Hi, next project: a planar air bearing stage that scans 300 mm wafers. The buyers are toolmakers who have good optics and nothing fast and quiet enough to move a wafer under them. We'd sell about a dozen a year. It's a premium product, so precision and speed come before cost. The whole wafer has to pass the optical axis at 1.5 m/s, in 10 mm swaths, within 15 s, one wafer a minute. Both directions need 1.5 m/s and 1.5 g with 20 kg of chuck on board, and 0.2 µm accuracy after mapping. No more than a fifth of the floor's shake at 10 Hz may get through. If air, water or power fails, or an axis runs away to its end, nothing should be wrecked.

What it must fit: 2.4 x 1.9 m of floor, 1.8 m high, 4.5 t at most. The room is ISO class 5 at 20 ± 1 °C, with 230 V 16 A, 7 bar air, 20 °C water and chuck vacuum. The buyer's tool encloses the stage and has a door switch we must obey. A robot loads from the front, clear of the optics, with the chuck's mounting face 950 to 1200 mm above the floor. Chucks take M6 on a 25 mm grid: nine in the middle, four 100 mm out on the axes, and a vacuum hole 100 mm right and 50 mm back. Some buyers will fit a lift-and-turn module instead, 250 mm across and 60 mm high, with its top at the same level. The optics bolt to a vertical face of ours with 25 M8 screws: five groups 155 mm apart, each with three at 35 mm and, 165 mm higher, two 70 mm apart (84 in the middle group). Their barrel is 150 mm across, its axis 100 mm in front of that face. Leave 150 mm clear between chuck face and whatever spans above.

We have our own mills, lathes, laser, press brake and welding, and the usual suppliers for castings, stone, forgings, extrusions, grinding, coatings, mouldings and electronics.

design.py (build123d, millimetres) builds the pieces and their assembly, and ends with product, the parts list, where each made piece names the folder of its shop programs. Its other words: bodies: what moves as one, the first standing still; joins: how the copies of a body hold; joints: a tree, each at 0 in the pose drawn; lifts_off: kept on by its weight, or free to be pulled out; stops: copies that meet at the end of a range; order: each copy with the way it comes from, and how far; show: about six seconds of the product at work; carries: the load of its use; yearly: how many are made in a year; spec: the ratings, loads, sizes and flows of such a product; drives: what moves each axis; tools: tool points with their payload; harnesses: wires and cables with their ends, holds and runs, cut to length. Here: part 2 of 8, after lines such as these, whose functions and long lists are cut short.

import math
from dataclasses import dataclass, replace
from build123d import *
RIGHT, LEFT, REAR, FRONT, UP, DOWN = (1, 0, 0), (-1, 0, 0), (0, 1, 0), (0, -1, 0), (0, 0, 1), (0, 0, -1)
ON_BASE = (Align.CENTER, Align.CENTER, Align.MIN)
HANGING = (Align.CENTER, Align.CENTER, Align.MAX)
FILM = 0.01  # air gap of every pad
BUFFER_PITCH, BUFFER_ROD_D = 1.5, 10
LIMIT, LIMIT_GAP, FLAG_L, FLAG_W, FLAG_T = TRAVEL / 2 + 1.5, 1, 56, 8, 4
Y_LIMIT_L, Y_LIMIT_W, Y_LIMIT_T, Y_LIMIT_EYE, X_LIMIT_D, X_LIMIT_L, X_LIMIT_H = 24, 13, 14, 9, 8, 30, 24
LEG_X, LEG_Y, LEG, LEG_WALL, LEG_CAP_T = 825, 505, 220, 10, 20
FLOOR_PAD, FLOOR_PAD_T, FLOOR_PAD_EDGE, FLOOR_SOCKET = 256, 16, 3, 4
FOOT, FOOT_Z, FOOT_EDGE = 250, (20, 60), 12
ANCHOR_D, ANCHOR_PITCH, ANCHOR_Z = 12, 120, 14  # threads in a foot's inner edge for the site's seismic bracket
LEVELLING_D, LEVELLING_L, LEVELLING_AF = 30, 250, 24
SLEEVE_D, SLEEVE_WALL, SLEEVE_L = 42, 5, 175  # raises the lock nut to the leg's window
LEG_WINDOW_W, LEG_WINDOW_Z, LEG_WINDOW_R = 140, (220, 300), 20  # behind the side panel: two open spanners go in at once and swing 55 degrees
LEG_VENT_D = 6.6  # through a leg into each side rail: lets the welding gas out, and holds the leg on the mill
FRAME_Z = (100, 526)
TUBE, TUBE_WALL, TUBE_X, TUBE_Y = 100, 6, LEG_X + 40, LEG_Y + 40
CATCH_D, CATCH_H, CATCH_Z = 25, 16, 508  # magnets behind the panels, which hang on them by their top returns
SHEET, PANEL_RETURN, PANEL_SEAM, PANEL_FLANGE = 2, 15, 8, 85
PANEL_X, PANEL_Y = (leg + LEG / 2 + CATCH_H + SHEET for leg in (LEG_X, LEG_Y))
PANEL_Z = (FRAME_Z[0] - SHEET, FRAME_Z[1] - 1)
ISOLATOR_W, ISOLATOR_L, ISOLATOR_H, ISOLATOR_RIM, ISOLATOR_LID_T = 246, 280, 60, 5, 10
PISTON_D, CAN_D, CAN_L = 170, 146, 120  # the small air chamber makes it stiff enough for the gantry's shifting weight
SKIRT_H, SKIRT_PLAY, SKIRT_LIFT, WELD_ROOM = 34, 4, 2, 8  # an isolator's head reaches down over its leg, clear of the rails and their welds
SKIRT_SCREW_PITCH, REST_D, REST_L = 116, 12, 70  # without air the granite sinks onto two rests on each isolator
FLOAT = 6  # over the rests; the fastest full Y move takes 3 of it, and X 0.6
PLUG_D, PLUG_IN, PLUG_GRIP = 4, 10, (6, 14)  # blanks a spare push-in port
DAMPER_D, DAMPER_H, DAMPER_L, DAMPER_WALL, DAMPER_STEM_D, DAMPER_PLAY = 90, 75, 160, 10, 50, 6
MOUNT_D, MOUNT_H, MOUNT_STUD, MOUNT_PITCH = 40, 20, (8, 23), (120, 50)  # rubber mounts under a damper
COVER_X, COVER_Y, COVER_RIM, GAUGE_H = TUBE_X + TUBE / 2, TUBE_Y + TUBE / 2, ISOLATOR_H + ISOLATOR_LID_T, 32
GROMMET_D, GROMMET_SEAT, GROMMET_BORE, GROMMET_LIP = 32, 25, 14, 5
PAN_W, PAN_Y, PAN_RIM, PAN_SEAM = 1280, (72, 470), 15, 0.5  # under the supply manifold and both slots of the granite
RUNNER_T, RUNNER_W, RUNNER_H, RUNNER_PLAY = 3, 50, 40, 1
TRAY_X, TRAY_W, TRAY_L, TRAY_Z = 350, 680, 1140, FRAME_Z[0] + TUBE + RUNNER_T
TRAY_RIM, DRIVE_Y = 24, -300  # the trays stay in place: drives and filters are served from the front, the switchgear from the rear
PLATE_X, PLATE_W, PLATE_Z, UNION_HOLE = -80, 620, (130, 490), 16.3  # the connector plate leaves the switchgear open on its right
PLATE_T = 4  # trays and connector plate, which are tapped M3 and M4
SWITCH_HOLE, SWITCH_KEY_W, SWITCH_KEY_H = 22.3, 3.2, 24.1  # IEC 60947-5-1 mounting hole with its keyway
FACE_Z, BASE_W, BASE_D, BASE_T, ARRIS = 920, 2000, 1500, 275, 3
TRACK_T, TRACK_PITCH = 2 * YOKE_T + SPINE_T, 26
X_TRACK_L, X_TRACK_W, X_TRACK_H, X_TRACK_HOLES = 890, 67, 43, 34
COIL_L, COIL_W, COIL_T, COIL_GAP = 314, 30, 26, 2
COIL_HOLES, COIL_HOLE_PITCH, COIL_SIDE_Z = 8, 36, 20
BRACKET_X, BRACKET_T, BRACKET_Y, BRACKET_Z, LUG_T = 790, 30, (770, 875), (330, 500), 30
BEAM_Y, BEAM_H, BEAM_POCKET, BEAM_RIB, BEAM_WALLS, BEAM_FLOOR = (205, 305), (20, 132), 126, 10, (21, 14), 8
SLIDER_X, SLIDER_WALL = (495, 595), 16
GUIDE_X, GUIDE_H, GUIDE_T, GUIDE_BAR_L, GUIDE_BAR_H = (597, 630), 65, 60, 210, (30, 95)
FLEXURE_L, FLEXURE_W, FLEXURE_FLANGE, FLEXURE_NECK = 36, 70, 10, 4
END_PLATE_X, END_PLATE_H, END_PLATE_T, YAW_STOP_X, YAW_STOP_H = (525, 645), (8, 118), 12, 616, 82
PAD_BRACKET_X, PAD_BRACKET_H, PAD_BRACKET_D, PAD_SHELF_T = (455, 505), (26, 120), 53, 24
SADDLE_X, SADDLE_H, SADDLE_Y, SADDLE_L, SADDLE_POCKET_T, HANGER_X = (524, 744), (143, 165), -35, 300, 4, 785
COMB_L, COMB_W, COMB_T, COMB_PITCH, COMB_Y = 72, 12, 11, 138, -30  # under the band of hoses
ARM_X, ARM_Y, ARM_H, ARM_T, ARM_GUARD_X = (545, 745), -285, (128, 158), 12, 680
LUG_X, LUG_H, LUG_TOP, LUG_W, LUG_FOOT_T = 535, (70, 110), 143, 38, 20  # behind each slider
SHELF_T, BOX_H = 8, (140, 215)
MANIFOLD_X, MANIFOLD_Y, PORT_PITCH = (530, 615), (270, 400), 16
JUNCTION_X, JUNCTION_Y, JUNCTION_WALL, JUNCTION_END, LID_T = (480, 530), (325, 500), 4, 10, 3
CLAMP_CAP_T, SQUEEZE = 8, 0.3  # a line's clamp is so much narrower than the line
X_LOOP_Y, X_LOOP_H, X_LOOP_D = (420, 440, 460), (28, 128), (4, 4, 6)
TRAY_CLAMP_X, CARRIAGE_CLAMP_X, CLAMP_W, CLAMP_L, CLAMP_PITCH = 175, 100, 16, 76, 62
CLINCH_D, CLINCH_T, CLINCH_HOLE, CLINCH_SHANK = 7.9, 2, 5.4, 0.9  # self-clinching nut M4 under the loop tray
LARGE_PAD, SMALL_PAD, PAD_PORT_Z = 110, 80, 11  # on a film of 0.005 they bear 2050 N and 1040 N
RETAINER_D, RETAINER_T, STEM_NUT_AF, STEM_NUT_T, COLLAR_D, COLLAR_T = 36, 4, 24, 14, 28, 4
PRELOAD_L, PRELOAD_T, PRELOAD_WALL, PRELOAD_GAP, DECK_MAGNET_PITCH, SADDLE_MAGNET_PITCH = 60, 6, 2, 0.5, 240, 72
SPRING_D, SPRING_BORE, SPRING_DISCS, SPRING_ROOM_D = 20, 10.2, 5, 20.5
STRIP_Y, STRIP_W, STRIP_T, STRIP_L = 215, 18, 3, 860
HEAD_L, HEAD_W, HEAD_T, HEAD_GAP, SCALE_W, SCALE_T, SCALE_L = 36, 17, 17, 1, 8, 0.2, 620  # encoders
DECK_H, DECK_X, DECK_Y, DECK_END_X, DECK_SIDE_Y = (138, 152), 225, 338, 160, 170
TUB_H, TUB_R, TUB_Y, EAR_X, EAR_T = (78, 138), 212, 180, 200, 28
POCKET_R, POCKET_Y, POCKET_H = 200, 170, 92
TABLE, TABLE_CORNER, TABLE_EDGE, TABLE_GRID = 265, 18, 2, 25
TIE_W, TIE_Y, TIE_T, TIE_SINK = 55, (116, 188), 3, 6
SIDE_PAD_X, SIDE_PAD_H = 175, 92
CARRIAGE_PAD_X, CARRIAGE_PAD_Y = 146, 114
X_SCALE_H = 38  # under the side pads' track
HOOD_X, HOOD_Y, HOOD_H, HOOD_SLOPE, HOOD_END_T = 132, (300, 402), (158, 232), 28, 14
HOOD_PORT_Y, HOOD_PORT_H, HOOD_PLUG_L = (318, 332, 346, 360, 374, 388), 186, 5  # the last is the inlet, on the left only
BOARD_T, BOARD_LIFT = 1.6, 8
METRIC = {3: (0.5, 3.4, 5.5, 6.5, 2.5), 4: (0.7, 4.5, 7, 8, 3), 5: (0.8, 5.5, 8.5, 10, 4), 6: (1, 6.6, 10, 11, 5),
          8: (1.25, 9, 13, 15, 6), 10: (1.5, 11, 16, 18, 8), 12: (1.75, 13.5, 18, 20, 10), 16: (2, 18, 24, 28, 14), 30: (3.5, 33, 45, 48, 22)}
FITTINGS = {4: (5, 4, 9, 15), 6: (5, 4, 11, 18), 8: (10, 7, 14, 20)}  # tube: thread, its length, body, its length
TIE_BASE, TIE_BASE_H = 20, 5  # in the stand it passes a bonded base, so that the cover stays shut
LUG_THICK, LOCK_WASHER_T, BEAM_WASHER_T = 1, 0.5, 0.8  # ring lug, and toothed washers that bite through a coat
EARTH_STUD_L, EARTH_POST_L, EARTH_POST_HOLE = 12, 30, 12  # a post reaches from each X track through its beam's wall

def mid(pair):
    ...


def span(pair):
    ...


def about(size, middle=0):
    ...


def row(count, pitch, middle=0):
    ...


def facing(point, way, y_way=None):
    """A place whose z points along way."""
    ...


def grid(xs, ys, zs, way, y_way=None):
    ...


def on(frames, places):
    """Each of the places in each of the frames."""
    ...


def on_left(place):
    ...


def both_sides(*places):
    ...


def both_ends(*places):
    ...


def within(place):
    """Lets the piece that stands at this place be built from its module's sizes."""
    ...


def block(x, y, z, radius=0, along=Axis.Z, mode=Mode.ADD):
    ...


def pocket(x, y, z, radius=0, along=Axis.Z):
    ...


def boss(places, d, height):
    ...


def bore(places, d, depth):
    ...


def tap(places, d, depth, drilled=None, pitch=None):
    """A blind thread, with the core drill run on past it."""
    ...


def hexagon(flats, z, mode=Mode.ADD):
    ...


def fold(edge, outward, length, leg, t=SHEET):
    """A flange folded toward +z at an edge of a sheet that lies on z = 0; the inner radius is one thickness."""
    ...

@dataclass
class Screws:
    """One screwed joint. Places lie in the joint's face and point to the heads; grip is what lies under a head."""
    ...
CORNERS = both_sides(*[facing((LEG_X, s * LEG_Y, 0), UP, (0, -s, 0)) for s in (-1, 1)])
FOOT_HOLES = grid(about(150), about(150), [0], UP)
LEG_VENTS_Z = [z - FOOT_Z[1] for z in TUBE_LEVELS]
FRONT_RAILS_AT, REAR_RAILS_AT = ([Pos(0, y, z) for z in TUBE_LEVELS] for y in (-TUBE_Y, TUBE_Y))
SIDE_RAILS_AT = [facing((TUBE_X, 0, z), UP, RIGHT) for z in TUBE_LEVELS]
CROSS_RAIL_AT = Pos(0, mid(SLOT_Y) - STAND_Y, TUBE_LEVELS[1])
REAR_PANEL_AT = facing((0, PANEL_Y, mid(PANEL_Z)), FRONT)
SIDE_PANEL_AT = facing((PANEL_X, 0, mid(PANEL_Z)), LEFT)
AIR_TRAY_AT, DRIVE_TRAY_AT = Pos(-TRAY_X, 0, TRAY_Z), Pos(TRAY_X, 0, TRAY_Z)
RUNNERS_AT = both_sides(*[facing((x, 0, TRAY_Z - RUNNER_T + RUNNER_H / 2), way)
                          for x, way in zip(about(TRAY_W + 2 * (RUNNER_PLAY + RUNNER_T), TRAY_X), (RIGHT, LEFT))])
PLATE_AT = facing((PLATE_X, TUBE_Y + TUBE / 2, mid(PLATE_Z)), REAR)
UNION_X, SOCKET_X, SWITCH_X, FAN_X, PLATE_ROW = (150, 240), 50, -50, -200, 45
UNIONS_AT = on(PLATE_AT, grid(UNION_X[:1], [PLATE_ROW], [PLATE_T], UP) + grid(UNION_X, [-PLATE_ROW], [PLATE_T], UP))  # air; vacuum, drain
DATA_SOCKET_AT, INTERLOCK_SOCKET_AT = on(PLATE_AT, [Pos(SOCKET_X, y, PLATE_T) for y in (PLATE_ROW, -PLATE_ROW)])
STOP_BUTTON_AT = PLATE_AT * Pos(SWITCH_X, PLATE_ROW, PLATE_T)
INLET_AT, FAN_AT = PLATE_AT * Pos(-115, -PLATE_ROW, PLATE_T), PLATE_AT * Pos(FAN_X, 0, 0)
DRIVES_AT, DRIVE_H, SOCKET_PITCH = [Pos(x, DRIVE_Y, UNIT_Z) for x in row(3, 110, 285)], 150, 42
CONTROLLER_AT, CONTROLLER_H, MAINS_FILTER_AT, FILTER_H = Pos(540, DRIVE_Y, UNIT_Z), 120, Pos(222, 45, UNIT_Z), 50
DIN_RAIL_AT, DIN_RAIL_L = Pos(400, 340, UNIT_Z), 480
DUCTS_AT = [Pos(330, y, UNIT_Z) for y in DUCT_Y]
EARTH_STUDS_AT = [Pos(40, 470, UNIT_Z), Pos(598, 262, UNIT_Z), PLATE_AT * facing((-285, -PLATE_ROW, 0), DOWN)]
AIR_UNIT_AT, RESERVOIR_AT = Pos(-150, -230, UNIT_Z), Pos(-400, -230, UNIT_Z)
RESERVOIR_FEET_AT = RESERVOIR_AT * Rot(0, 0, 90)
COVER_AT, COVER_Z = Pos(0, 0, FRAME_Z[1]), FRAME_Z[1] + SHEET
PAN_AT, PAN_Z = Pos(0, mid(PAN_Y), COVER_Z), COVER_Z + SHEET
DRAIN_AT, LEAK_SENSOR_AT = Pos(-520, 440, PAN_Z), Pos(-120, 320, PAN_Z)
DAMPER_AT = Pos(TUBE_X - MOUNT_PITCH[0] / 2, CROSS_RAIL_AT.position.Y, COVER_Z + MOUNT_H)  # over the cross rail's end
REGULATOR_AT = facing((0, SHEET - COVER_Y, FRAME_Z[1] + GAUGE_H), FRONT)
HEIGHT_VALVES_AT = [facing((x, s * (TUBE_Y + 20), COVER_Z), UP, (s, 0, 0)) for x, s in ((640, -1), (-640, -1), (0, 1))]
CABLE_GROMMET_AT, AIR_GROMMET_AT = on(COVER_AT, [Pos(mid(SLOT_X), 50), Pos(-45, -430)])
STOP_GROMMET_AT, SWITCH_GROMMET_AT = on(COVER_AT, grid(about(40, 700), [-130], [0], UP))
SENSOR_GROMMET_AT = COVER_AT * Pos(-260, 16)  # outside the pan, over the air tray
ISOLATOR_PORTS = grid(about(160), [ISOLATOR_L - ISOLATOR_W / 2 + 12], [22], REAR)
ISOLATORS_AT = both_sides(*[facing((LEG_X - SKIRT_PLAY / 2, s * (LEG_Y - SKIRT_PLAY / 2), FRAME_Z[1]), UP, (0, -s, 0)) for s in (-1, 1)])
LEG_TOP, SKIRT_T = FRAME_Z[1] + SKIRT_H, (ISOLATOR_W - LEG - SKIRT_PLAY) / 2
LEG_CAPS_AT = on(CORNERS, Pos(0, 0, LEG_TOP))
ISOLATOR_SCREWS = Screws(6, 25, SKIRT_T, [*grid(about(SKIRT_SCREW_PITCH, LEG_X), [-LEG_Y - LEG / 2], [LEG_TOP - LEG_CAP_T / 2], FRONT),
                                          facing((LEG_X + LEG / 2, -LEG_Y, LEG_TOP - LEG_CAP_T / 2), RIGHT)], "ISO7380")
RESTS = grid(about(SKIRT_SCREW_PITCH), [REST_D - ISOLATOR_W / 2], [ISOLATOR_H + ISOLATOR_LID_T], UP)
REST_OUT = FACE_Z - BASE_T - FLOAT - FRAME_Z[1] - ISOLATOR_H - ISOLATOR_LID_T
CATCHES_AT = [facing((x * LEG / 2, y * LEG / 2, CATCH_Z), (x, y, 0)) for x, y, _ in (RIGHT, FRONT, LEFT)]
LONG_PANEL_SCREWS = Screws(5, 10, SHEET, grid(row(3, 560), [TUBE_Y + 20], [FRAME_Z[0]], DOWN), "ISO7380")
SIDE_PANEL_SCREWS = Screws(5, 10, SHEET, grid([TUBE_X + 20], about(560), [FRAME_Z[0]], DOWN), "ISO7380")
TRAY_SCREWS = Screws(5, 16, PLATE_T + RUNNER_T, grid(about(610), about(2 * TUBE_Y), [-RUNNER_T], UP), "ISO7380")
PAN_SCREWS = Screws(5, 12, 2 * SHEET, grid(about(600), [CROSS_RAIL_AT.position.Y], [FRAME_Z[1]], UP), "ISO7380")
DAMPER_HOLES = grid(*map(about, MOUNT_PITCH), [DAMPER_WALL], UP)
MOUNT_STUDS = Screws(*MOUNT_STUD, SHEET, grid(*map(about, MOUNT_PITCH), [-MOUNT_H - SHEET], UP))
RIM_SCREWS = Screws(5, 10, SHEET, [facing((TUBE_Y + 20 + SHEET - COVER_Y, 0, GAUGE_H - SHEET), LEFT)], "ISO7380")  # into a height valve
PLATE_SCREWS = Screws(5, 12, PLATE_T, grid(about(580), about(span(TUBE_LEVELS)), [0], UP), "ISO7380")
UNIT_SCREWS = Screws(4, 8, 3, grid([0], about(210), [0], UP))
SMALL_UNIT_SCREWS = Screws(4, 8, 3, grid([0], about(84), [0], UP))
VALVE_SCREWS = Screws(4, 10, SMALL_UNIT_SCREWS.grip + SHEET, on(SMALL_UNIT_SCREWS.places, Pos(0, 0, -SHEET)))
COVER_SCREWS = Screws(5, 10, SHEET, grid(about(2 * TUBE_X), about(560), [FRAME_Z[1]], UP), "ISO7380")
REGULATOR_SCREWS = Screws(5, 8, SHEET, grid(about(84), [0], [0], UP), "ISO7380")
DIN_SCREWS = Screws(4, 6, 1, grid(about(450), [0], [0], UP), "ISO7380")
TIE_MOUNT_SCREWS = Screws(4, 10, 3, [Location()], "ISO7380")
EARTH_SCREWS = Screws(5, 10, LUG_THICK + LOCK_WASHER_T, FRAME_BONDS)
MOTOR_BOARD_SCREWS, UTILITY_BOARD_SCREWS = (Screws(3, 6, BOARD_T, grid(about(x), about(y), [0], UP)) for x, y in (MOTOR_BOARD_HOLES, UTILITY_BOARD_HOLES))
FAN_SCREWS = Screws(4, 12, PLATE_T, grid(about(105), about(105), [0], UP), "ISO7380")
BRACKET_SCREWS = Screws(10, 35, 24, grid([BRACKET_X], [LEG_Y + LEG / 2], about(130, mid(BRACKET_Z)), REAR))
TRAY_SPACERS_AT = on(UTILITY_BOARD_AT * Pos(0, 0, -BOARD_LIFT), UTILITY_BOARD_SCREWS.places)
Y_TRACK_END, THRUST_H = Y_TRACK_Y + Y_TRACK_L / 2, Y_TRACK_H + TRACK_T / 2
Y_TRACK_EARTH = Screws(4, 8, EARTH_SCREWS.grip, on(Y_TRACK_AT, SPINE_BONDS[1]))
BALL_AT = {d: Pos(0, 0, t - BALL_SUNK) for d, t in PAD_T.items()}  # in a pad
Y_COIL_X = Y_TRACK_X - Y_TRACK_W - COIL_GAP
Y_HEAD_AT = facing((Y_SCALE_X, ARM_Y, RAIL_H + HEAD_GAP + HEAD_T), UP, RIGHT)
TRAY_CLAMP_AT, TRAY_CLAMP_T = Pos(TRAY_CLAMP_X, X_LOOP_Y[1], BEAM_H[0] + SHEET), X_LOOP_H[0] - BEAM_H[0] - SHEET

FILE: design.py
ARM_TIE_AT = facing((SLIDER_X[1] + 15, ARM_Y - HEAD_L / 2, ARM_H[1]), UP, FRONT)
HEAD_TIES_AT = [facing((x, y, SADDLE_H[1] - SADDLE_POCKET_T), UP, (-1, 4, 0)) for x, y in zip(about(-32, 662), about(128, SADDLE_Y))]
BEAM_POCKETS_X = row(7, BEAM_POCKET + BEAM_RIB)
BEAM_TIES_AT = [facing((BEAM_POCKETS_X[0], 280, BEAM_H[0]), DOWN), *grid([*row(5, 146), 360], [244], [BEAM_H[0]], DOWN, RIGHT)]

BEAM_SCREWS = Screws(8, 30, SLIDER_WALL, grid([SLIDER_X[0]], (-275, -235, 235, 275), (45, 100), RIGHT))
BEAM_DOWELS_AT = grid([SLIDER_X[0]], about(2 * mid(BEAM_Y)), [72], RIGHT)
FLEXURE_SCREWS = Screws(5, 65, 56.5, grid([GUIDE_X[0] - FLEXURE_L], about(48), about(36, GUIDE_H), LEFT))
GUIDE_SCREWS = Screws(5, 35, 26, grid([GUIDE_X[0]], about(48), about(36, GUIDE_H), RIGHT))
END_PLATE_SCREWS = Screws(6, 22, END_PLATE_T, [facing((x, -BEAM_Y[1], h), FRONT) for x, h in ((553, 95), (553, 52), (586, 52))])
PAD_BRACKET_SCREWS = Screws(6, 20, 8, [facing((483, s * BEAM_Y[1], h), (0, s, 0)) for s in (-1, 1) for h in about(78, mid(PAD_BRACKET_H))])
SADDLE_SCREWS = Screws(6, 35, 23, grid([SADDLE_X[0] + 20], [*about(120, SADDLE_Y), *about(240, SADDLE_Y)], [BEAM_H[1]], UP))
SADDLE_DOWELS_AT = grid([SLIDER_X[1] - 15], about(220, SADDLE_Y), [BEAM_H[1]], UP)  # take the Y motor's moment
HANGER_SCREWS = Screws(6, 45, 34, grid([SADDLE_X[1]], row(4, 70, SADDLE_Y), [mid(SADDLE_H)], RIGHT))
COMB_SCREWS = Screws(3, 16, COMB_T, grid(about(COMB_L - COMB_W), [0], [0], UP), "ISO7380")
COIL_BACK_X, COIL_DOWELS_X = row(3, 3 * COIL_HOLE_PITCH), about(5 * COIL_HOLE_PITCH)
COIL_SIDE_X = [x for x in row(COIL_HOLES, COIL_HOLE_PITCH) if x not in COIL_DOWELS_X]
Y_COIL_SEAT = Pos(Y_COIL_X - COIL_SIDE_Z, SADDLE_Y, THRUST_H + COIL_W / 2)
Y_COIL_SCREWS = Screws(5, 30, 20, [Y_COIL_SEAT * Pos(0, y) for y in COIL_SIDE_X if abs(y) > COIL_HOLE_PITCH])
COIL_DOWELS_AT = [Y_COIL_SEAT * Pos(0, y) for y in COIL_DOWELS_X]  # take the Y motor's thrust
Y_HEAD_SCREWS = Screws(3, 20, ARM_H[1] - Y_HEAD_AT.position.Z, grid(about(24), [0], [0], UP))
ARM_SCREWS = Screws(5, 30, 21, grid(about(30, mid((ARM_X[0], SLIDER_X[1]))), [ARM_Y], [BEAM_H[1]], UP))
LUG_SCREWS = Screws(8, 30, LUG_FOOT_T, [facing((x, BEAM_Y[1], h), REAR) for x, h in ((583, 100), (583, 80), (548, 90))])
Y_LIMIT_SCREWS = Screws(3, 20, Y_LIMIT_T, grid(about(15), [8], [0], UP))
SHELF_SCREWS = Screws(6, 20, SHELF_T, [Pos(x, y, BEAM_H[1]) for x, y in ((521, 244), (521, 282), (580, 244))])
MANIFOLD_SCREWS = Screws(5, 16, SHELF_T, grid(about(3 * PORT_PITCH, mid(MANIFOLD_X)), [326], [BOX_H[0]], DOWN))
JUNCTION_SCREWS = Screws(4, 10, JUNCTION_WALL, grid([0], about(130), [0], UP))
LID_SCREWS = Screws(3, 8, LID_T, grid([0], about(span(JUNCTION_Y) - JUNCTION_END), [span(BOX_H) - LID_T], UP), "ISO7380")
BOX_SIDE_SCREWS = Screws(5, 6, 0, grid([JUNCTION_X[0]], row(3, 40, 387), [161], LEFT), "ISO7380")  # close spare holes in the inner face
# Behind the board for the motor cable and the lid, and on the front for the slider
BOX_EARTH_SCREWS = replace(Y_TRACK_EARTH, places=[*grid(about(-14, mid(JUNCTION_X)), [JUNCTION_Y[1] - JUNCTION_END], [184], FRONT),
                                                  facing((490, JUNCTION_Y[0], 147), FRONT, RIGHT)])
SLIDER_EARTH = replace(Y_TRACK_EARTH, places=[Pos(508, 185, BEAM_H[1]), facing((555, 140, BEAM_H[1]), UP, RIGHT)])  # to box and coil
EARTH_POST_AT = facing((385, BEAM_Y[1], 95), FRONT, RIGHT)
X_TRACK_EARTH = replace(Y_TRACK_EARTH, places=[EARTH_POST_AT * Pos(0, 0, EARTH_POST_L), facing((390, 250, BEAM_H[0] + BEAM_FLOOR), UP, RIGHT)])
Y_COIL_EARTH, X_COIL_EARTH = (replace(EARTH_SCREWS, places=places) for places in (  # in a side hole of each coil bar
    [Y_COIL_SEAT * facing((0, COIL_SIDE_X[-1], -COIL_W), DOWN)],
    [facing((COIL_SIDE_X[-1], s * (BEAM_Y[1] + (TRACK_T + COIL_W) / 2), X_TRACK_H + X_TRACK_W + COIL_GAP + COIL_SIDE_Z), (0, s, 0), (-s, 0, 0)) for s in (-1, 1)]))
X_EARTH_SCREWS = replace(BOX_EARTH_SCREWS, places=grid(about(14, mid(JUNCTION_X)), [JUNCTION_Y[0] + JUNCTION_END], [182], REAR))  # on the right
LOOP_TRAY_SCREWS = Screws(4, 10, SHEET, grid(row(4, 250), [BEAM_Y[1]], [34], REAR), "ISO7380")
TRAY_CLAMP_SCREWS = Screws(4, 20, TRAY_CLAMP_T + CLAMP_CAP_T, grid([0], about(CLAMP_PITCH), [0], UP))  # from above
CLINCH_NUTS_AT = on(both_sides(TRAY_CLAMP_AT), on(TRAY_CLAMP_SCREWS.places, facing((0, 0, -SHEET), DOWN)))

# On the carriage
TUB_AT, DECK_AT, TABLE_AT = Pos(0, 0, TUB_H[0]), Pos(0, 0, DECK_H[0]), Pos(0, 0, POCKET_H)
X_COILS_AT = [Pos(0, y, X_TRACK_H + X_TRACK_W + COIL_GAP) for y in about(2 * BEAM_Y[1] + TRACK_T)]
CARRIAGE_PADS_AT = [facing((x, s * CARRIAGE_PAD_Y, FILM), UP, (0, -s, 0)) for x in about(2 * CARRIAGE_PAD_X) for s in (-1, 1)]
SIDE_PADS_AT = [facing((x, s * (BEAM_Y[0] - FILM), SIDE_PAD_H), (0, -s, 0), DOWN) for x in about(2 * SIDE_PAD_X) for s in (-1, 1)]
FRONT_BALLS_AT, REAR_BALLS_AT = (on(SIDE_PADS_AT[k::2], BALL_AT[SMALL_PAD]) for k in (0, 1))
LIFT_STEM_HOLES = grid(about(2 * CARRIAGE_PAD_X), about(2 * CARRIAGE_PAD_Y), [POCKET_H], UP)
SIDE_STEM_HOLES, SIDE_PLUNGER_HOLES = (grid(about(2 * SIDE_PAD_X), [s * (TUB_Y - EAR_T)], [SIDE_PAD_H], (0, -s, 0)) for s in (-1, 1))
DECK_MAGNETS_AT = grid(about(DECK_MAGNET_PITCH), about(2 * STRIP_Y), [BEAM_H[1] + STRIP_T + PRELOAD_GAP + PRELOAD_T], DOWN)
DECK_MAGNET_SEAT = (PRELOAD_L + 7, STRIP_W + 1, 4.5)
TIE_AT, TIE_SEAT = Pos(0, mid(TIE_Y), DECK_H[1] - TIE_SINK), (TIE_W + 1, span(TIE_Y) + 1, 4.5)
X_HEAD_AT, X_HEAD_BRACKET_T = facing((0, HEAD_GAP + HEAD_T - BEAM_Y[0], X_SCALE_H), REAR), BEAM_Y[0] - HEAD_GAP - HEAD_T - TUB_Y
X_LIMIT_AT, X_LIMIT_NUT_AT = grid([0], (FLAG_T + LIMIT_GAP - BEAM_Y[0], -TUB_Y), [X_LIMIT_H], REAR)
VACUUM_AT = Pos(4 * TABLE_GRID, 2 * TABLE_GRID, DECK_H[1])  # the chuck seals round this hole
TABLE_PORT_AT = facing((TABLE / 2, VACUUM_AT.position.Y, DECK_H[1] - 9), RIGHT)
VACUUM_TIES_AT = grid([148], (280, 205), [DECK_H[1]], UP)
HOOD_BASE_AT, HOOD_AT = Pos(0, HOOD_Y[0], DECK_H[1]), Pos(0, HOOD_Y[0], HOOD_H[0])
HOOD_END_AT = Pos(HOOD_X - HOOD_END_T, HOOD_Y[0], HOOD_H[0])
HOOD_PORTS = grid([HOOD_X], HOOD_PORT_Y, [HOOD_PORT_H], RIGHT)
HOOD_PLUG_AT = facing((HOOD_X - 9, HOOD_Y[1] - SHEET, HOOD_PORT_H), REAR)
HOOD_BOARD_AT = facing((0, 338, HOOD_H[0] + BOARD_LIFT), UP, RIGHT)
HOOD_SPACERS_AT = on(HOOD_BOARD_AT * Pos(0, 0, -BOARD_LIFT), MOTOR_BOARD_SCREWS.places)
CARRIAGE_CLAMP_AT, CARRIAGE_CLAMP_T = Pos(CARRIAGE_CLAMP_X, X_LOOP_Y[1], DECK_H[1]), DECK_H[1] - X_LOOP_H[1]
HOSE_POST_AT, HOSE_POST_H = Pos(0, 270, DECK_H[1]), 16
X_LEAD_TIES_AT = [Pos(x, y, DECK_H[1]) for x, y in zip((193, 214, 216, 216, 214, 193), row(6, 90))]
COIL_HOSE_TIES_AT = [facing((x, s * y, DECK_H[1]), UP, (s * lean, 3, 0))
                     for s in (1, -1) for x, y, lean in ((-174, 266, 1), (-204, 186, 0), (-214, 62, 0))[::s]]
TUB_TIES_AT = [facing((x, y, TUB_H[0]), DOWN, way) for x, y, way in ((180, 35, REAR), (160, -60, REAR), (95, -145, (1, 1, 0)))]
HOOD_TIES_AT = [facing((x, y, DECK_H[1]), UP, (-1, 6, 0)) for x, y in ((170, 236), (182, 186))]
BASE_TIES_AT = grid((0, -98), [392], [DECK_H[1]], DOWN, LEFT)
WINDOW_TIE_AT = facing((-121, X_LOOP_Y[1], HOOD_H[0]), UP, LEFT)
HOOD_END_GLANDS_AT = grid([HOOD_X], (324, 350), [212], RIGHT)
HOOD_GLANDS_AT = [*HOOD_END_GLANDS_AT, on_left(HOOD_END_GLANDS_AT[0]), *both_sides(facing((24, 378, DECK_H[1]), DOWN))]  # X coils, read head, X loops
X_LIMIT_GLAND_AT = on_left(HOOD_END_GLANDS_AT[1])

DECK_SCREWS = Screws(5, 16, 8, [Rot(0, 0, a) * Pos((TUB_R + POCKET_R) / 2, 0, DECK_H[0]) for a in (-15, 15, 165, 195)]
                     + grid(about(280), about(2 * TUB_Y - EAR_T), [DECK_H[0]], UP))
X_COIL_SCREWS = Screws(4, 16, 8, grid(COIL_BACK_X, about(18), [COIL_T], UP))
TABLE_SCREWS = Screws(6, 60, 48, grid(about(220), about(220), [POCKET_H], UP))
TIE_SCREWS = Screws(4, 10, TIE_T, grid(about(36), about(span(TIE_Y) - 16), [0], UP), "ISO7380")
X_HEAD_SCREWS = Screws(3, 12, X_HEAD_BRACKET_T, grid(about(24), [0], [0], UP))
X_HEAD_BRACKET_SCREWS = Screws(4, 16, X_HEAD_BRACKET_T, grid(about(24), [-TUB_Y], [mid((TUB_H[0], POCKET_H))], FRONT))
HOOD_BASE_SCREWS = Screws(5, 16, 6, grid(about(140), (312, 330), [DECK_H[1]], UP))
HOOD_END_SCREWS = Screws(4, 14, 6, grid([HOOD_X - HOOD_END_T / 2], (352, 388), [HOOD_H[0]], DOWN))
# On the hood's base for the motor cable and the hood, and under it for the front and the rear coil
HOOD_EARTH_SCREWS = replace(BOX_EARTH_SCREWS, places=grid(about(-144), [362], [HOOD_H[0]], UP) + grid((108, 50), [370], [DECK_H[1]], DOWN, RIGHT))
HOOD_STUD_AT = facing((-55, HOOD_Y[1] - SHEET, 190), FRONT, LEFT)
HOOD_SCREWS = Screws(3, 8, SHEET, grid(about(2 * HOOD_X - HOOD_END_T), [HOOD_Y[1] - SHEET], [174], REAR), "ISO7380")
CARRIAGE_CLAMP_SCREWS = Screws(4, 40, HOOD_H[0] - X_LOOP_H[1], grid([0], about(CLAMP_PITCH), [-CARRIAGE_CLAMP_T], UP))
HOSE_POST_SCREWS = Screws(4, 20, 11, grid(about(40), [0], [0], UP))
RETAINER_SCREWS = Screws(3, 10, RETAINER_T, grid(about(27), [0], [0], UP), "ISO10642")
PRELOAD_SCREWS = Screws(3, 12, PRELOAD_T - 0.5, grid(about(30), [0], [0], UP), "ISO10642")


# ---------------------------------------------------------------- standard parts

def make_screw(screws):
    d, (_, _, head, _, key) = screws.d, METRIC[screws.d]
    with BuildPart() as part:
        Cylinder(d / 2, screws.length, align=HANGING)
        if screws.standard == "ISO4762":
            Cylinder(head / 2, d, align=ON_BASE)
            hexagon(key, (d / 2, d), Mode.SUBTRACT)
        elif screws.standard == "ISO7380":
            Cone(0.95 * d, 0.55 * d, 0.55 * d, align=ON_BASE)
            hexagon(0.6 * d, (0.2 * d, d), Mode.SUBTRACT)
        else:
            Cone(d / 2, 1.12 * d, 0.62 * d, align=HANGING)
            hexagon(0.6 * d, (-0.4 * d, 0), Mode.SUBTRACT)
    return part.part


def make_earth_screw(screws):
    """With its captive toothed washer."""
    with BuildPart() as part:
        add(make_screw(screws))
        Cylinder(screws.d, LOCK_WASHER_T, align=HANGING)
    return part.part


def make_nut(d, flats, height, flange=0):
    with BuildPart() as part:
        hexagon(flats, (0, height))
        if flange:
            Cylinder(flange / 2, d / 5, align=ON_BASE)
        Hole(d / 2)
    return part.part


def make_round(d, height, hole=0, align=ON_BASE):
    """Washer, dowel, stud or set screw."""
    with BuildPart() as part:
        Cylinder(d / 2, height, align=align)
        if hole:
            Hole(hole / 2)
    return part.part


def make_clinch_nut():
    with BuildPart() as part:
        Cylinder(CLINCH_D / 2, CLINCH_T, align=ON_BASE)
        Cylinder(CLINCH_HOLE / 2, CLINCH_SHANK, align=HANGING)
        Hole(TRAY_CLAMP_SCREWS.d / 2)
    return part.part


def make_o_ring(bore_d, cord):
    with BuildPart() as part:
        Torus((bore_d + cord) / 2, cord / 2)
    return part.part


def make_hex_bolt(d, length, flats, head):
    with BuildPart() as part:
        Cylinder(d / 2, length, align=HANGING)
        hexagon(flats, (0, head))
    return part.part


def make_fitting(tube):
    thread, thread_l, body, body_l = FITTINGS[tube]
    with BuildPart() as part:
        Cylinder(thread / 2, thread_l, align=HANGING)
        Cylinder(body / 2, body_l - 3, align=ON_BASE)
        Cylinder(body / 2 - 1, body_l, align=ON_BASE)  # release collar
        Hole(thread / 4)
    return part.part


GLAND_L, GLAND_THREAD, LONG_GLAND_THREAD = 22, 8, 12


def make_gland(cable_d, thread_l=GLAND_THREAD):
    """M12, with its seal drawn up on the cable."""
    with BuildPart() as part:
        Cylinder(6, thread_l, align=HANGING)
        hexagon(15, (0, 3.5))
        Cylinder(6, GLAND_L, align=ON_BASE)
        boss([Pos(0, 0, 5.5)], 16.7, 12)
        Hole(cable_d / 2)
    return part.part


TIE_MOUNT_REACH, TIE_MOUNT_H = 14, 8


def make_tie_mount():
    with BuildPart() as part:
        block(about(10), (-5, TIE_MOUNT_REACH), (0, 3))
        block(about(10), about(14, TIE_MOUNT_REACH), (0, TIE_MOUNT_H))
        pocket(about(10), about(6, TIE_MOUNT_REACH), (3, 6))
        TIE_MOUNT_SCREWS.clear()
    return part.part


def make_grommet(bundle):
    with BuildPart() as part:
        Cone(GROMMET_SEAT / 2 - 1, GROMMET_SEAT / 2 + 1, GROMMET_LIP, align=HANGING)
        Cylinder(GROMMET_SEAT / 2, SHEET, align=ON_BASE)
        boss([Pos(0, 0, SHEET)], GROMMET_D, GROMMET_LIP)
        Hole(bundle / 2)
    return part.part


def make_buffer(thread, length, stroke, *_):
    """Threaded from end to end, with its rod out."""
    with BuildPart() as part:
        Cylinder(thread / 2, length, align=HANGING)
        Cylinder(BUFFER_ROD_D / 2, stroke, align=ON_BASE)
    return part.part


def make_disc_springs(t, _, fitted):
    """A stack in series, as fitted; it bears with its bore on z = 0 and with its rim at the other end."""
    rise, land = fitted / SPRING_DISCS, 0.4
    with BuildPart() as part:
        with BuildSketch(Plane.XZ):
            for k in range(SPRING_DISCS):
                (hub, rim), way = about(rise, (k + 0.5) * rise)[::(-1) ** k], (-1) ** k
                corners = [(SPRING_BORE / 2, hub), (SPRING_BORE / 2 + land, hub), (SPRING_D / 2, rim - way * t),
                           (SPRING_D / 2, rim), (SPRING_D / 2 - land, rim), (SPRING_BORE / 2, hub + way * t)]
                Polygon(*corners[::way], align=None)
        revolve(axis=Axis.Z)
    return part.part


def make_preload_magnet():
    """A block of NdFeB in a steel channel, whose edges are the other pole."""
    with BuildPart() as part:
        Box(PRELOAD_L, STRIP_W, PRELOAD_T, align=ON_BASE)
        pocket(about(PRELOAD_L), about(STRIP_W - 2 * PRELOAD_WALL), (PRELOAD_SCREWS.grip, PRELOAD_T))
        PRELOAD_SCREWS.countersink()
    return part.part


def make_tie_base():
    with BuildPart() as part:
        block(about(TIE_BASE), about(TIE_BASE), (0, 1.5), 2)
        block(about(10), about(12), (0, TIE_BASE_H))
        pocket(about(10), about(6), (1.5, TIE_BASE_H - 1.5))
    return part.part


def make_read_head():
    with BuildPart() as part:
        Box(HEAD_L, HEAD_W, HEAD_T, align=HANGING)
        bore(X_HEAD_SCREWS.places, 3, 8)
    return part.part


def make_y_limit_switch():
    """It looks down on the rail's top."""
    with BuildPart() as part:
        block(about(Y_LIMIT_L), (0, Y_LIMIT_W), (0, Y_LIMIT_T), 1)
        Y_LIMIT_SCREWS.clear()
    return part.part


def make_limit_flag():
    with BuildPart() as part:
        with BuildSketch():
            RectangleRounded(FLAG_L, FLAG_W, 1)
        extrude(amount=FLAG_T)
    return part.part


def make_scale():
    with BuildPart() as part:
        Box(SCALE_L, SCALE_W, SCALE_T, align=ON_BASE)
    return part.part


# ---------------------------------------------------------------- stand

def make_floor_pad():
    with BuildPart() as part:
        with BuildSketch():
            RectangleRounded(FLOOR_PAD, FLOOR_PAD, 30)
        extrude(amount=FLOOR_PAD_T)
        chamfer(part.edges().group_by(Axis.Z)[-1], FLOOR_PAD_EDGE)
        bore([Pos(0, 0, FLOOR_PAD_T)], LEVELLING_D + 0.5, FLOOR_SOCKET)  # takes the levelling screw
        bore(on(Pos(0, 0, FLOOR_PAD_T), FOOT_HOLES), METRIC[8][1], FLOOR_PAD_T)  # it is screwed down by these for milling
    return part.part


def make_foot_plate():
    with BuildPart() as part:
        with BuildSketch():
            RectangleRounded(FOOT, FOOT, 24)
        extrude(amount=span(FOOT_Z))
        fillet(part.edges().group_by(Axis.Z)[-1], FOOT_EDGE)
        Hole(LEVELLING_D / 2)  # tapped
        bore(on(Pos(0, 0, span(FOOT_Z)), FOOT_HOLES), METRIC[8][1], span(FOOT_Z))  # drain the leg when it is washed for coating
        tap(grid(about(ANCHOR_PITCH), [FOOT / 2], [ANCHOR_Z], REAR), ANCHOR_D, 2 * ANCHOR_D)
    return part.part


def make_levelling_sleeve():
    with BuildPart() as part:
        Cylinder(SLEEVE_D / 2, SLEEVE_L, align=ON_BASE)
        Hole(SLEEVE_D / 2 - SLEEVE_WALL)
    return part.part


def make_leg():
    with BuildPart() as part:
        with BuildSketch():
            RectangleRounded(LEG, LEG, 2 * LEG_WALL)
            RectangleRounded(LEG - 2 * LEG_WALL, LEG - 2 * LEG_WALL, LEG_WALL, mode=Mode.SUBTRACT)
        extrude(amount=LEG_TOP - LEG_CAP_T - FOOT_Z[1])
        pocket(about(LEG_WINDOW_W), (0, LEG / 2), [z - FOOT_Z[1] for z in LEG_WINDOW_Z], LEG_WINDOW_R, Axis.Y)
        bore(on(Pos(0, 0, -FOOT_Z[1]), CATCHES_AT), 6, LEG_WALL)
        bore(grid([0], [LEG / 2], LEG_VENTS_Z, REAR), LEG_VENT_D, LEG)
    return part.part


LEGS_AT = on(CORNERS, Pos(0, 0, FOOT_Z[1]))


def make_rear_leg():
    with BuildPart() as part:
        add(make_leg())
        bore(both_sides(*on(LEGS_AT[1].inverse(), BRACKET_SCREWS.places)), BRACKET_SCREWS.d, LEG_WALL)  # it serves either side
    return part.part


def make_leg_cap():
    with BuildPart() as part:
        with BuildSketch():
            RectangleRounded(LEG, LEG, 2 * LEG_WALL)
            Circle(CAN_D / 2 + 5, mode=Mode.SUBTRACT)
        extrude(amount=-LEG_CAP_T)
        tap(both_sides(*on(LEG_CAPS_AT[0].inverse(), ISOLATOR_SCREWS.places[1:])), ISOLATOR_SCREWS.d, 16)  # it serves any corner
    return part.part


STAND_THREADS = [(LONG_PANEL_SCREWS, both_ends(Location())), (SIDE_PANEL_SCREWS, Location()), (TRAY_SCREWS, [AIR_TRAY_AT, DRIVE_TRAY_AT]),
                 (PLATE_SCREWS, PLATE_AT), (COVER_SCREWS, Location()), (VALVE_SCREWS, HEIGHT_VALVES_AT),
                 (PAN_SCREWS, Location()), (MOUNT_STUDS, both_sides(DAMPER_AT) + both_ends(on_left(DAMPER_AT))[1:]), (EARTH_SCREWS, Location())]


def stand_rail(length, place):
    """A square tube along x, tapped for whatever is screwed to it at its place."""
    with BuildPart() as part:
        with BuildSketch(Plane.YZ):
            RectangleRounded(TUBE, TUBE, 2 * TUBE_WALL)
            RectangleRounded(TUBE - 2 * TUBE_WALL, TUBE - 2 * TUBE_WALL, TUBE_WALL, mode=Mode.SUBTRACT)
        extrude(amount=length / 2, both=True)
        with within(place):
            for screws, frames in STAND_THREADS:
                screws.thread(frames, through=TUBE_WALL)
    return part.part


def make_lower_front_rail():
    return stand_rail(2 * LEG_X - LEG, FRONT_RAILS_AT[0])


def make_upper_front_rail():
    return stand_rail(2 * LEG_X - LEG, FRONT_RAILS_AT[1])


def make_lower_rear_rail():
    return stand_rail(2 * LEG_X - LEG, REAR_RAILS_AT[0])


def make_upper_rear_rail():
    return stand_rail(2 * LEG_X - LEG, REAR_RAILS_AT[1])


def make_lower_side_rail():
    return stand_rail(2 * LEG_Y - LEG, SIDE_RAILS_AT[0])


def make_upper_side_rail():
    return stand_rail(2 * LEG_Y - LEG, SIDE_RAILS_AT[1])


def make_cross_rail():
    return stand_rail(2 * TUBE_X - TUBE, CROSS_RAIL_AT)


def panel(width, between):
    """Face down: returns at both ends and on top, and between the legs a flange that is screwed under the lower rail."""
    height = span(PANEL_Z)
    with BuildPart() as part:
        block(about(width - 4 * SHEET), (-height / 2, height / 2 - 2 * SHEET), (0, SHEET))
        pocket(about(between), about(4 * SHEET, -height / 2), (0, SHEET))
        for s in (-1, 1):
            pocket(about(2 * SHEET, s * (between / 2 + SHEET)), about(6 * SHEET, -height / 2), (0, SHEET))  # bend relief
            fold((s * width / 2, -1.5 * SHEET), (s, 0, 0), height - 3 * SHEET, PANEL_RETURN)
        fold((0, height / 2), REAR, width - 6 * SHEET, PANEL_RETURN)
        fold((0, -height / 2), FRONT, between, PANEL_FLANGE)
    return part.part


def make_front_panel():
    with BuildPart() as part:
        add(panel(2 * PANEL_X, 2 * LEG_X - FOOT))
        LONG_PANEL_SCREWS.clear(REAR_PANEL_AT.inverse())
    return part.part

def make_rear_panel():
    """Open at the connector plate, slotted for the cooling air, and notched so that it draws off past the reaction brackets."""
    with BuildPart() as part:
        add(make_front_panel())
        with BuildSketch():
            with Locations((PLATE_X, 0)):
                RectangleRounded(PLATE_W - 60, 200, 10)
            with Locations((-480, 0), (480, 0)), GridLocations(16, 1, 12, 1):
                SlotOverall(160, 6, rotation=90)
            with Locations((0, BRACKET_Z[0] - 4 - mid(PANEL_Z))), GridLocations(2 * BRACKET_X, 1, 2, 1):
                RectangleRounded(BRACKET_T + 8, span(PANEL_Z), 3, align=(Align.CENTER, Align.MIN))
        extrude(amount=PANEL_RETURN, mode=Mode.SUBTRACT)
    return part.part


def make_side_panel():
    with BuildPart() as part:
        add(panel(2 * (PANEL_Y - PANEL_RETURN - PANEL_SEAM), 2 * LEG_Y - FOOT))
        SIDE_PANEL_SCREWS.clear(SIDE_PANEL_AT.inverse())
    return part.part


def make_stand_cover():
    """Keeps hands from the electrics. Its rims stand between the isolators; the rear one is low, so that an arm reaches the supply manifold."""
    long = 2 * (LEG_X - ISOLATOR_W / 2 - ISOLATOR_RIM - SHEET)
    short = 2 * (LEG_Y + ISOLATOR_W / 2 - ISOLATOR_L - ISOLATOR_RIM - SHEET)
    with BuildPart() as part:
        block(about(long), about(2 * COVER_Y - 4 * SHEET), (0, SHEET))
        block(about(2 * COVER_X - 4 * SHEET), about(short), (0, SHEET))
        for s in (-1, 1):
            fold((0, s * COVER_Y), (0, s, 0), long, PANEL_RETURN if s > 0 else COVER_RIM)
            fold((s * COVER_X, 0), (s, 0, 0), short, COVER_RIM)
        with within(COVER_AT):  # holes
            COVER_SCREWS.clear()
            VALVE_SCREWS.clear(HEIGHT_VALVES_AT)
            RIM_SCREWS.clear(HEIGHT_VALVES_AT[:2])
            PAN_SCREWS.clear()
            MOUNT_STUDS.clear(both_sides(DAMPER_AT))
            REGULATOR_SCREWS.clear(REGULATOR_AT)
            bore([REGULATOR_AT * Pos(0, 0, SHEET)], 18, SHEET)
            grommets = [*both_sides(CABLE_GROMMET_AT), SENSOR_GROMMET_AT, AIR_GROMMET_AT, STOP_GROMMET_AT, SWITCH_GROMMET_AT]
            bore(on(grommets, Pos(0, 0, SHEET)), GROMMET_SEAT, SHEET)
            bore([DRAIN_AT], GROMMET_D + 8, 2 * SHEET)
    return part.part


def make_drip_pan():
    """Catches what leaks at valve, flow switch and manifold, or runs down the granite's slots. Its corners are welded shut"""
    with BuildPart() as part:
        Box(PAN_W - 4 * SHEET, span(PAN_Y) - 4 * SHEET, SHEET, align=ON_BASE)
        for s in (-1, 1):
            fold((0, s * span(PAN_Y) / 2), (0, s, 0), PAN_W - 4 * SHEET - PAN_SEAM, PAN_RIM)
            fold((s * PAN_W / 2, 0), (s, 0, 0), span(PAN_Y) - 4 * SHEET - PAN_SEAM, PAN_RIM)
        with within(PAN_AT):
            PAN_SCREWS.clear()
            bore([DRAIN_AT], UNION_HOLE, SHEET)
    return part.part


LEAK_SENSOR_LEAD = facing((-15, 0, 7), LEFT)


def make_leak_sensor():
    with BuildPart() as part:
        block(about(30), about(24), (0, 12), 4)
    return part.part


def make_damper():
    """A pot of silicone fluid round a stem that hangs from the granite. The two keep the sway under 4 mm in the hardest X scan."""
    with BuildPart() as part:
        block(about(DAMPER_L), about(DAMPER_D), (0, DAMPER_WALL), 8)
        Cylinder(DAMPER_D / 2, DAMPER_H, align=ON_BASE)
        bore([Pos(0, 0, DAMPER_H)], DAMPER_STEM_D + 2 * DAMPER_PLAY, DAMPER_WALL)
        bore([Pos(0, 0, DAMPER_H - DAMPER_WALL)], DAMPER_D - 2 * DAMPER_WALL, DAMPER_H - 2 * DAMPER_WALL)
        bore(DAMPER_HOLES, METRIC[MOUNT_STUDS.d][1], DAMPER_WALL)
    return part.part


def make_damper_mount():
    """In series with the pot, four of these give way above 3 Hz, so that the stand's vibration doesn't pass through the fluid."""
    with BuildPart() as part:
        Cylinder(MOUNT_D / 2, MOUNT_H, align=ON_BASE)
        boss([Pos(0, 0, -MOUNT_STUDS.length)], MOUNT_STUDS.d, MOUNT_H + 2 * MOUNT_STUDS.length)
    return part.part


def make_damper_stem():
    with BuildPart() as part:
        Cylinder(15, 45, align=HANGING)
        hexagon(55, (0, 12))
        Cylinder(DAMPER_STEM_D / 2, FACE_Z - BASE_T - DAMPER_AT.position.Z - 2 * DAMPER_WALL, align=ON_BASE)
    return part.part


def make_panel_catch():
    with BuildPart() as part:
        Cylinder(CATCH_D / 2, CATCH_H, align=ON_BASE)
        Cylinder(3, LEG_WALL, align=HANGING)
    return part.part


def make_isolator():
    """Air spring: the head sits on the leg and is screwed to its cap through the skirt; the reservoir hangs inside."""
    top, middle = ISOLATOR_H + ISOLATOR_LID_T, (ISOLATOR_L - ISOLATOR_W) / 2
    with BuildPart() as part:
        block(about(ISOLATOR_W), about(ISOLATOR_L, middle), (SKIRT_LIFT, ISOLATOR_H), 4)
        block(about(ISOLATOR_W + 2 * ISOLATOR_RIM), about(ISOLATOR_L + 2 * ISOLATOR_RIM, middle), (ISOLATOR_H, top), 4)
        pocket(about(LEG + SKIRT_PLAY), about(LEG + SKIRT_PLAY), (0, SKIRT_H), LEG_WALL)
        pocket(about(LEG + 2 * WELD_ROOM), about(LEG + 2 * WELD_ROOM), (0, WELD_ROOM), LEG_WALL)
        bore(RESTS, REST_D, REST_L - REST_OUT + FLOAT)
        boss([Pos(0, 0, SKIRT_H - CAN_L)], CAN_D, CAN_L)
        boss(on(ISOLATOR_PORTS, Pos(0, 0, -12)), 9, 12)
        bore(ISOLATOR_PORTS, PLUG_D, PLUG_IN)
        bore([Pos(0, 0, top)], PISTON_D - 30, 30)
        bore(both_sides(*on(ISOLATORS_AT[0].inverse(), ISOLATOR_SCREWS.seats)), 7, SKIRT_T)  # it serves any corner
    return part.part


def make_isolator_piston():
    rise = FACE_Z - BASE_T - FRAME_Z[1] - ISOLATOR_H - ISOLATOR_LID_T
    with BuildPart() as part:
        Cylinder(PISTON_D / 2, 20, align=HANGING)
        Cylinder(PISTON_D / 2 - 15, rise + 30, align=HANGING)
    return part.part


VALVE_PORTS = grid([24], row(3, 18), [22], RIGHT)  # supply in the middle
# Each front valve feeds one isolator only, and each isolator is fed by its inner port
SPARE_VALVE_PORTS = [valve * mouth for valve, mouth in zip(HEIGHT_VALVES_AT, VALVE_PORTS[::-2])]
SPARE_ISOLATOR_PORTS = [max(on(place, ISOLATOR_PORTS), key=lambda mouth: abs(mouth.position.X)) for place in ISOLATORS_AT]


def make_blanking_plug():
    with BuildPart() as part:
        Cylinder(PLUG_D / 2, PLUG_IN, align=HANGING)
        boss([Location()], *PLUG_GRIP)
    return part.part


def make_height_valve():
    """Its lever's button bears on the underside of the granite."""
    with BuildPart() as part:
        block(about(32), about(100), (0, 3), 4)
        block(about(32), about(64), (0, 45), 4)
        boss(on(VALVE_PORTS, Pos(0, 0, -8)), 9, 8)
        bore(VALVE_PORTS, PLUG_D, PLUG_IN)
        boss(on(RIM_SCREWS.places, Pos(0, 0, -12)), 12, 12)
        RIM_SCREWS.thread(through=10)
        block(about(10), (-25, -15), (45, 60))
        block(about(12), (-28, 32), (54, 60))
        boss([Pos(0, 24, 60)], 6, FACE_Z - BASE_T - COVER_Z - 66)
        boss([Pos(0, 24, FACE_Z - BASE_T - COVER_Z - 6)], 16, 6)
        SMALL_UNIT_SCREWS.clear()
    return part.part


REGULATOR_L, REGULATOR_FLANGE, GAUGE_AT, SPINDLE_AT = 50, 8, Location(), facing((0, 25, -25), REAR)
REGULATOR_PORTS = grid(about(26), [0], [-REGULATOR_L], DOWN)  # inlet and outlet at the back


def make_regulator():
    with BuildPart() as part:
        block(about(100), about(30), (-REGULATOR_FLANGE, 0), 4)
        block(about(50), about(50), (-REGULATOR_L, 0), 6, Axis.Y)
        bore([*REGULATOR_PORTS, GAUGE_AT, SPINDLE_AT], 10, 9)
        REGULATOR_SCREWS.thread(through=REGULATOR_FLANGE)
    return part.part


def make_regulator_spindle():
    with BuildPart() as part:
        Cylinder(5, 7, align=HANGING)
        hexagon(19, (0, 6))
        Cylinder(8, 45, align=ON_BASE)
    return part.part


def make_gauge():
    with BuildPart() as part:
        Cylinder(5, 7, align=HANGING)
        hexagon(14, (0, 8))
        boss([Pos(0, 0, 8)], 43, 24)
        bore([Pos(0, 0, 32)], 40, 2)
        boss([Pos(0, 0, 30)], 5, 1.5)
        block(about(1.5), (0, 17), (30, 31))
    return part.part


ELBOW_MOUTH = facing((0, 24, 13), REAR)


def make_elbow():
    with BuildPart() as part:
        Cylinder(5, 7, align=HANGING)
        hexagon(14, (0, 5))
        block(about(15), about(15), (5, 21), 2)
        boss([facing((0, 0, 13), REAR)], 14, 24)
        bore([ELBOW_MOUTH], 5, 26)
        bore([Pos(0, 0, 14)], 4, 21)
    return part.part


def tray():
    """A mounting plate that is equipped on the bench and screwed down at both ends."""
    with BuildPart() as part:
        Box(TRAY_W - 4 * PLATE_T, TRAY_L, PLATE_T, align=ON_BASE)
        for s in (-1, 1):
            fold((s * TRAY_W / 2, 0), (s, 0, 0), TRAY_L, TRAY_RIM, PLATE_T)
        TRAY_SCREWS.clear()
    return part.part


def make_tray_runner():
    """An angle from the front rail to the rear one, under a tray's edge. It serves either side."""
    with BuildPart() as part:
        block(about(TRAY_L), (2 * RUNNER_T - RUNNER_H / 2, RUNNER_H / 2), (0, RUNNER_T))
        fold((0, -RUNNER_H / 2), FRONT, TRAY_L, RUNNER_W, RUNNER_T)
        bore(both_sides(RUNNERS_AT[0].inverse() * DRIVE_TRAY_AT * TRAY_SCREWS.seats[0]), 7, TRAY_SCREWS.grip)
    return part.part


def make_air_tray():
    with BuildPart() as part:
        add(tray())
        with within(AIR_TRAY_AT):
            UNIT_SCREWS.thread([AIR_UNIT_AT, RESERVOIR_FEET_AT], through=PLATE_T)
    return part.part


def make_drive_tray():
    with BuildPart() as part:
        add(tray())
        with within(DRIVE_TRAY_AT):
            UNIT_SCREWS.thread([*DRIVES_AT, CONTROLLER_AT, MAINS_FILTER_AT], through=PLATE_T)
            DIN_SCREWS.thread([DIN_RAIL_AT, *DUCTS_AT], through=PLATE_T)
            bore(TRAY_SPACERS_AT, 3, PLATE_T)
            bore(EARTH_STUDS_AT[:2], 5, PLATE_T)
    return part.part


def make_connector_plate():
    with BuildPart() as part:
        with BuildSketch():
            RectangleRounded(PLATE_W, span(PLATE_Z), 6)
            with Locations((FAN_X, 0)), GridLocations(9, 1, 10, 1):
                SlotOverall(88, 5, rotation=90, mode=Mode.SUBTRACT)
        extrude(amount=PLATE_T)
        PLATE_SCREWS.clear()
        with within(PLATE_AT):
            FAN_SCREWS.clear(FAN_AT)
            bore(EARTH_STUDS_AT[2:], 5, PLATE_T)
            bore([*UNIONS_AT, INTERLOCK_SOCKET_AT], UNION_HOLE, PLATE_T)
            bore([DATA_SOCKET_AT, STOP_BUTTON_AT], SWITCH_HOLE, PLATE_T)
            with Locations(STOP_BUTTON_AT):
                pocket(about(SWITCH_KEY_W), (0, SWITCH_KEY_H - SWITCH_HOLE / 2), (-PLATE_T, 0), 0.4)
            with Locations(INLET_AT):
                pocket(about(24.4), about(32.4), (-PLATE_T, 0))  # IEC 60320 C20 cut-out
                INLET_SCREWS.thread(through=PLATE_T)
    return part.part


INLET_SCREWS = Screws(3, 8, 3, grid([0], about(42), [0], UP), "ISO7380")


def make_mains_inlet():
    with BuildPart() as part:
        block(about(32), about(52), (0, 3), 4)
        block(about(24), about(32), (-26, 0))
        pocket(about(20), about(28), (-18, 3), 3)
        INLET_SCREWS.clear()
    return part.part


def make_panel_unit(thread, behind, head_d, head_h, hole=0, keyed=False):
    """A round unit that a nut holds in the connector plate; one whose knob is turned has a key."""
    with BuildPart() as part:
        Cylinder(thread / 2, 14, align=HANGING)
        Cylinder(thread / 2 - 1, behind, align=HANGING)
        Cylinder(thread / 2 + 3, head_h / 2, align=ON_BASE)
        boss([Pos(0, 0, head_h / 2)], head_d, head_h / 2)
        if keyed:
            block(about(SWITCH_KEY_W - 0.6), (0, thread / 2 + 1.5), (-PLATE_T / 2, 0))
        if hole:
            Hole(hole / 2)
    return part.part
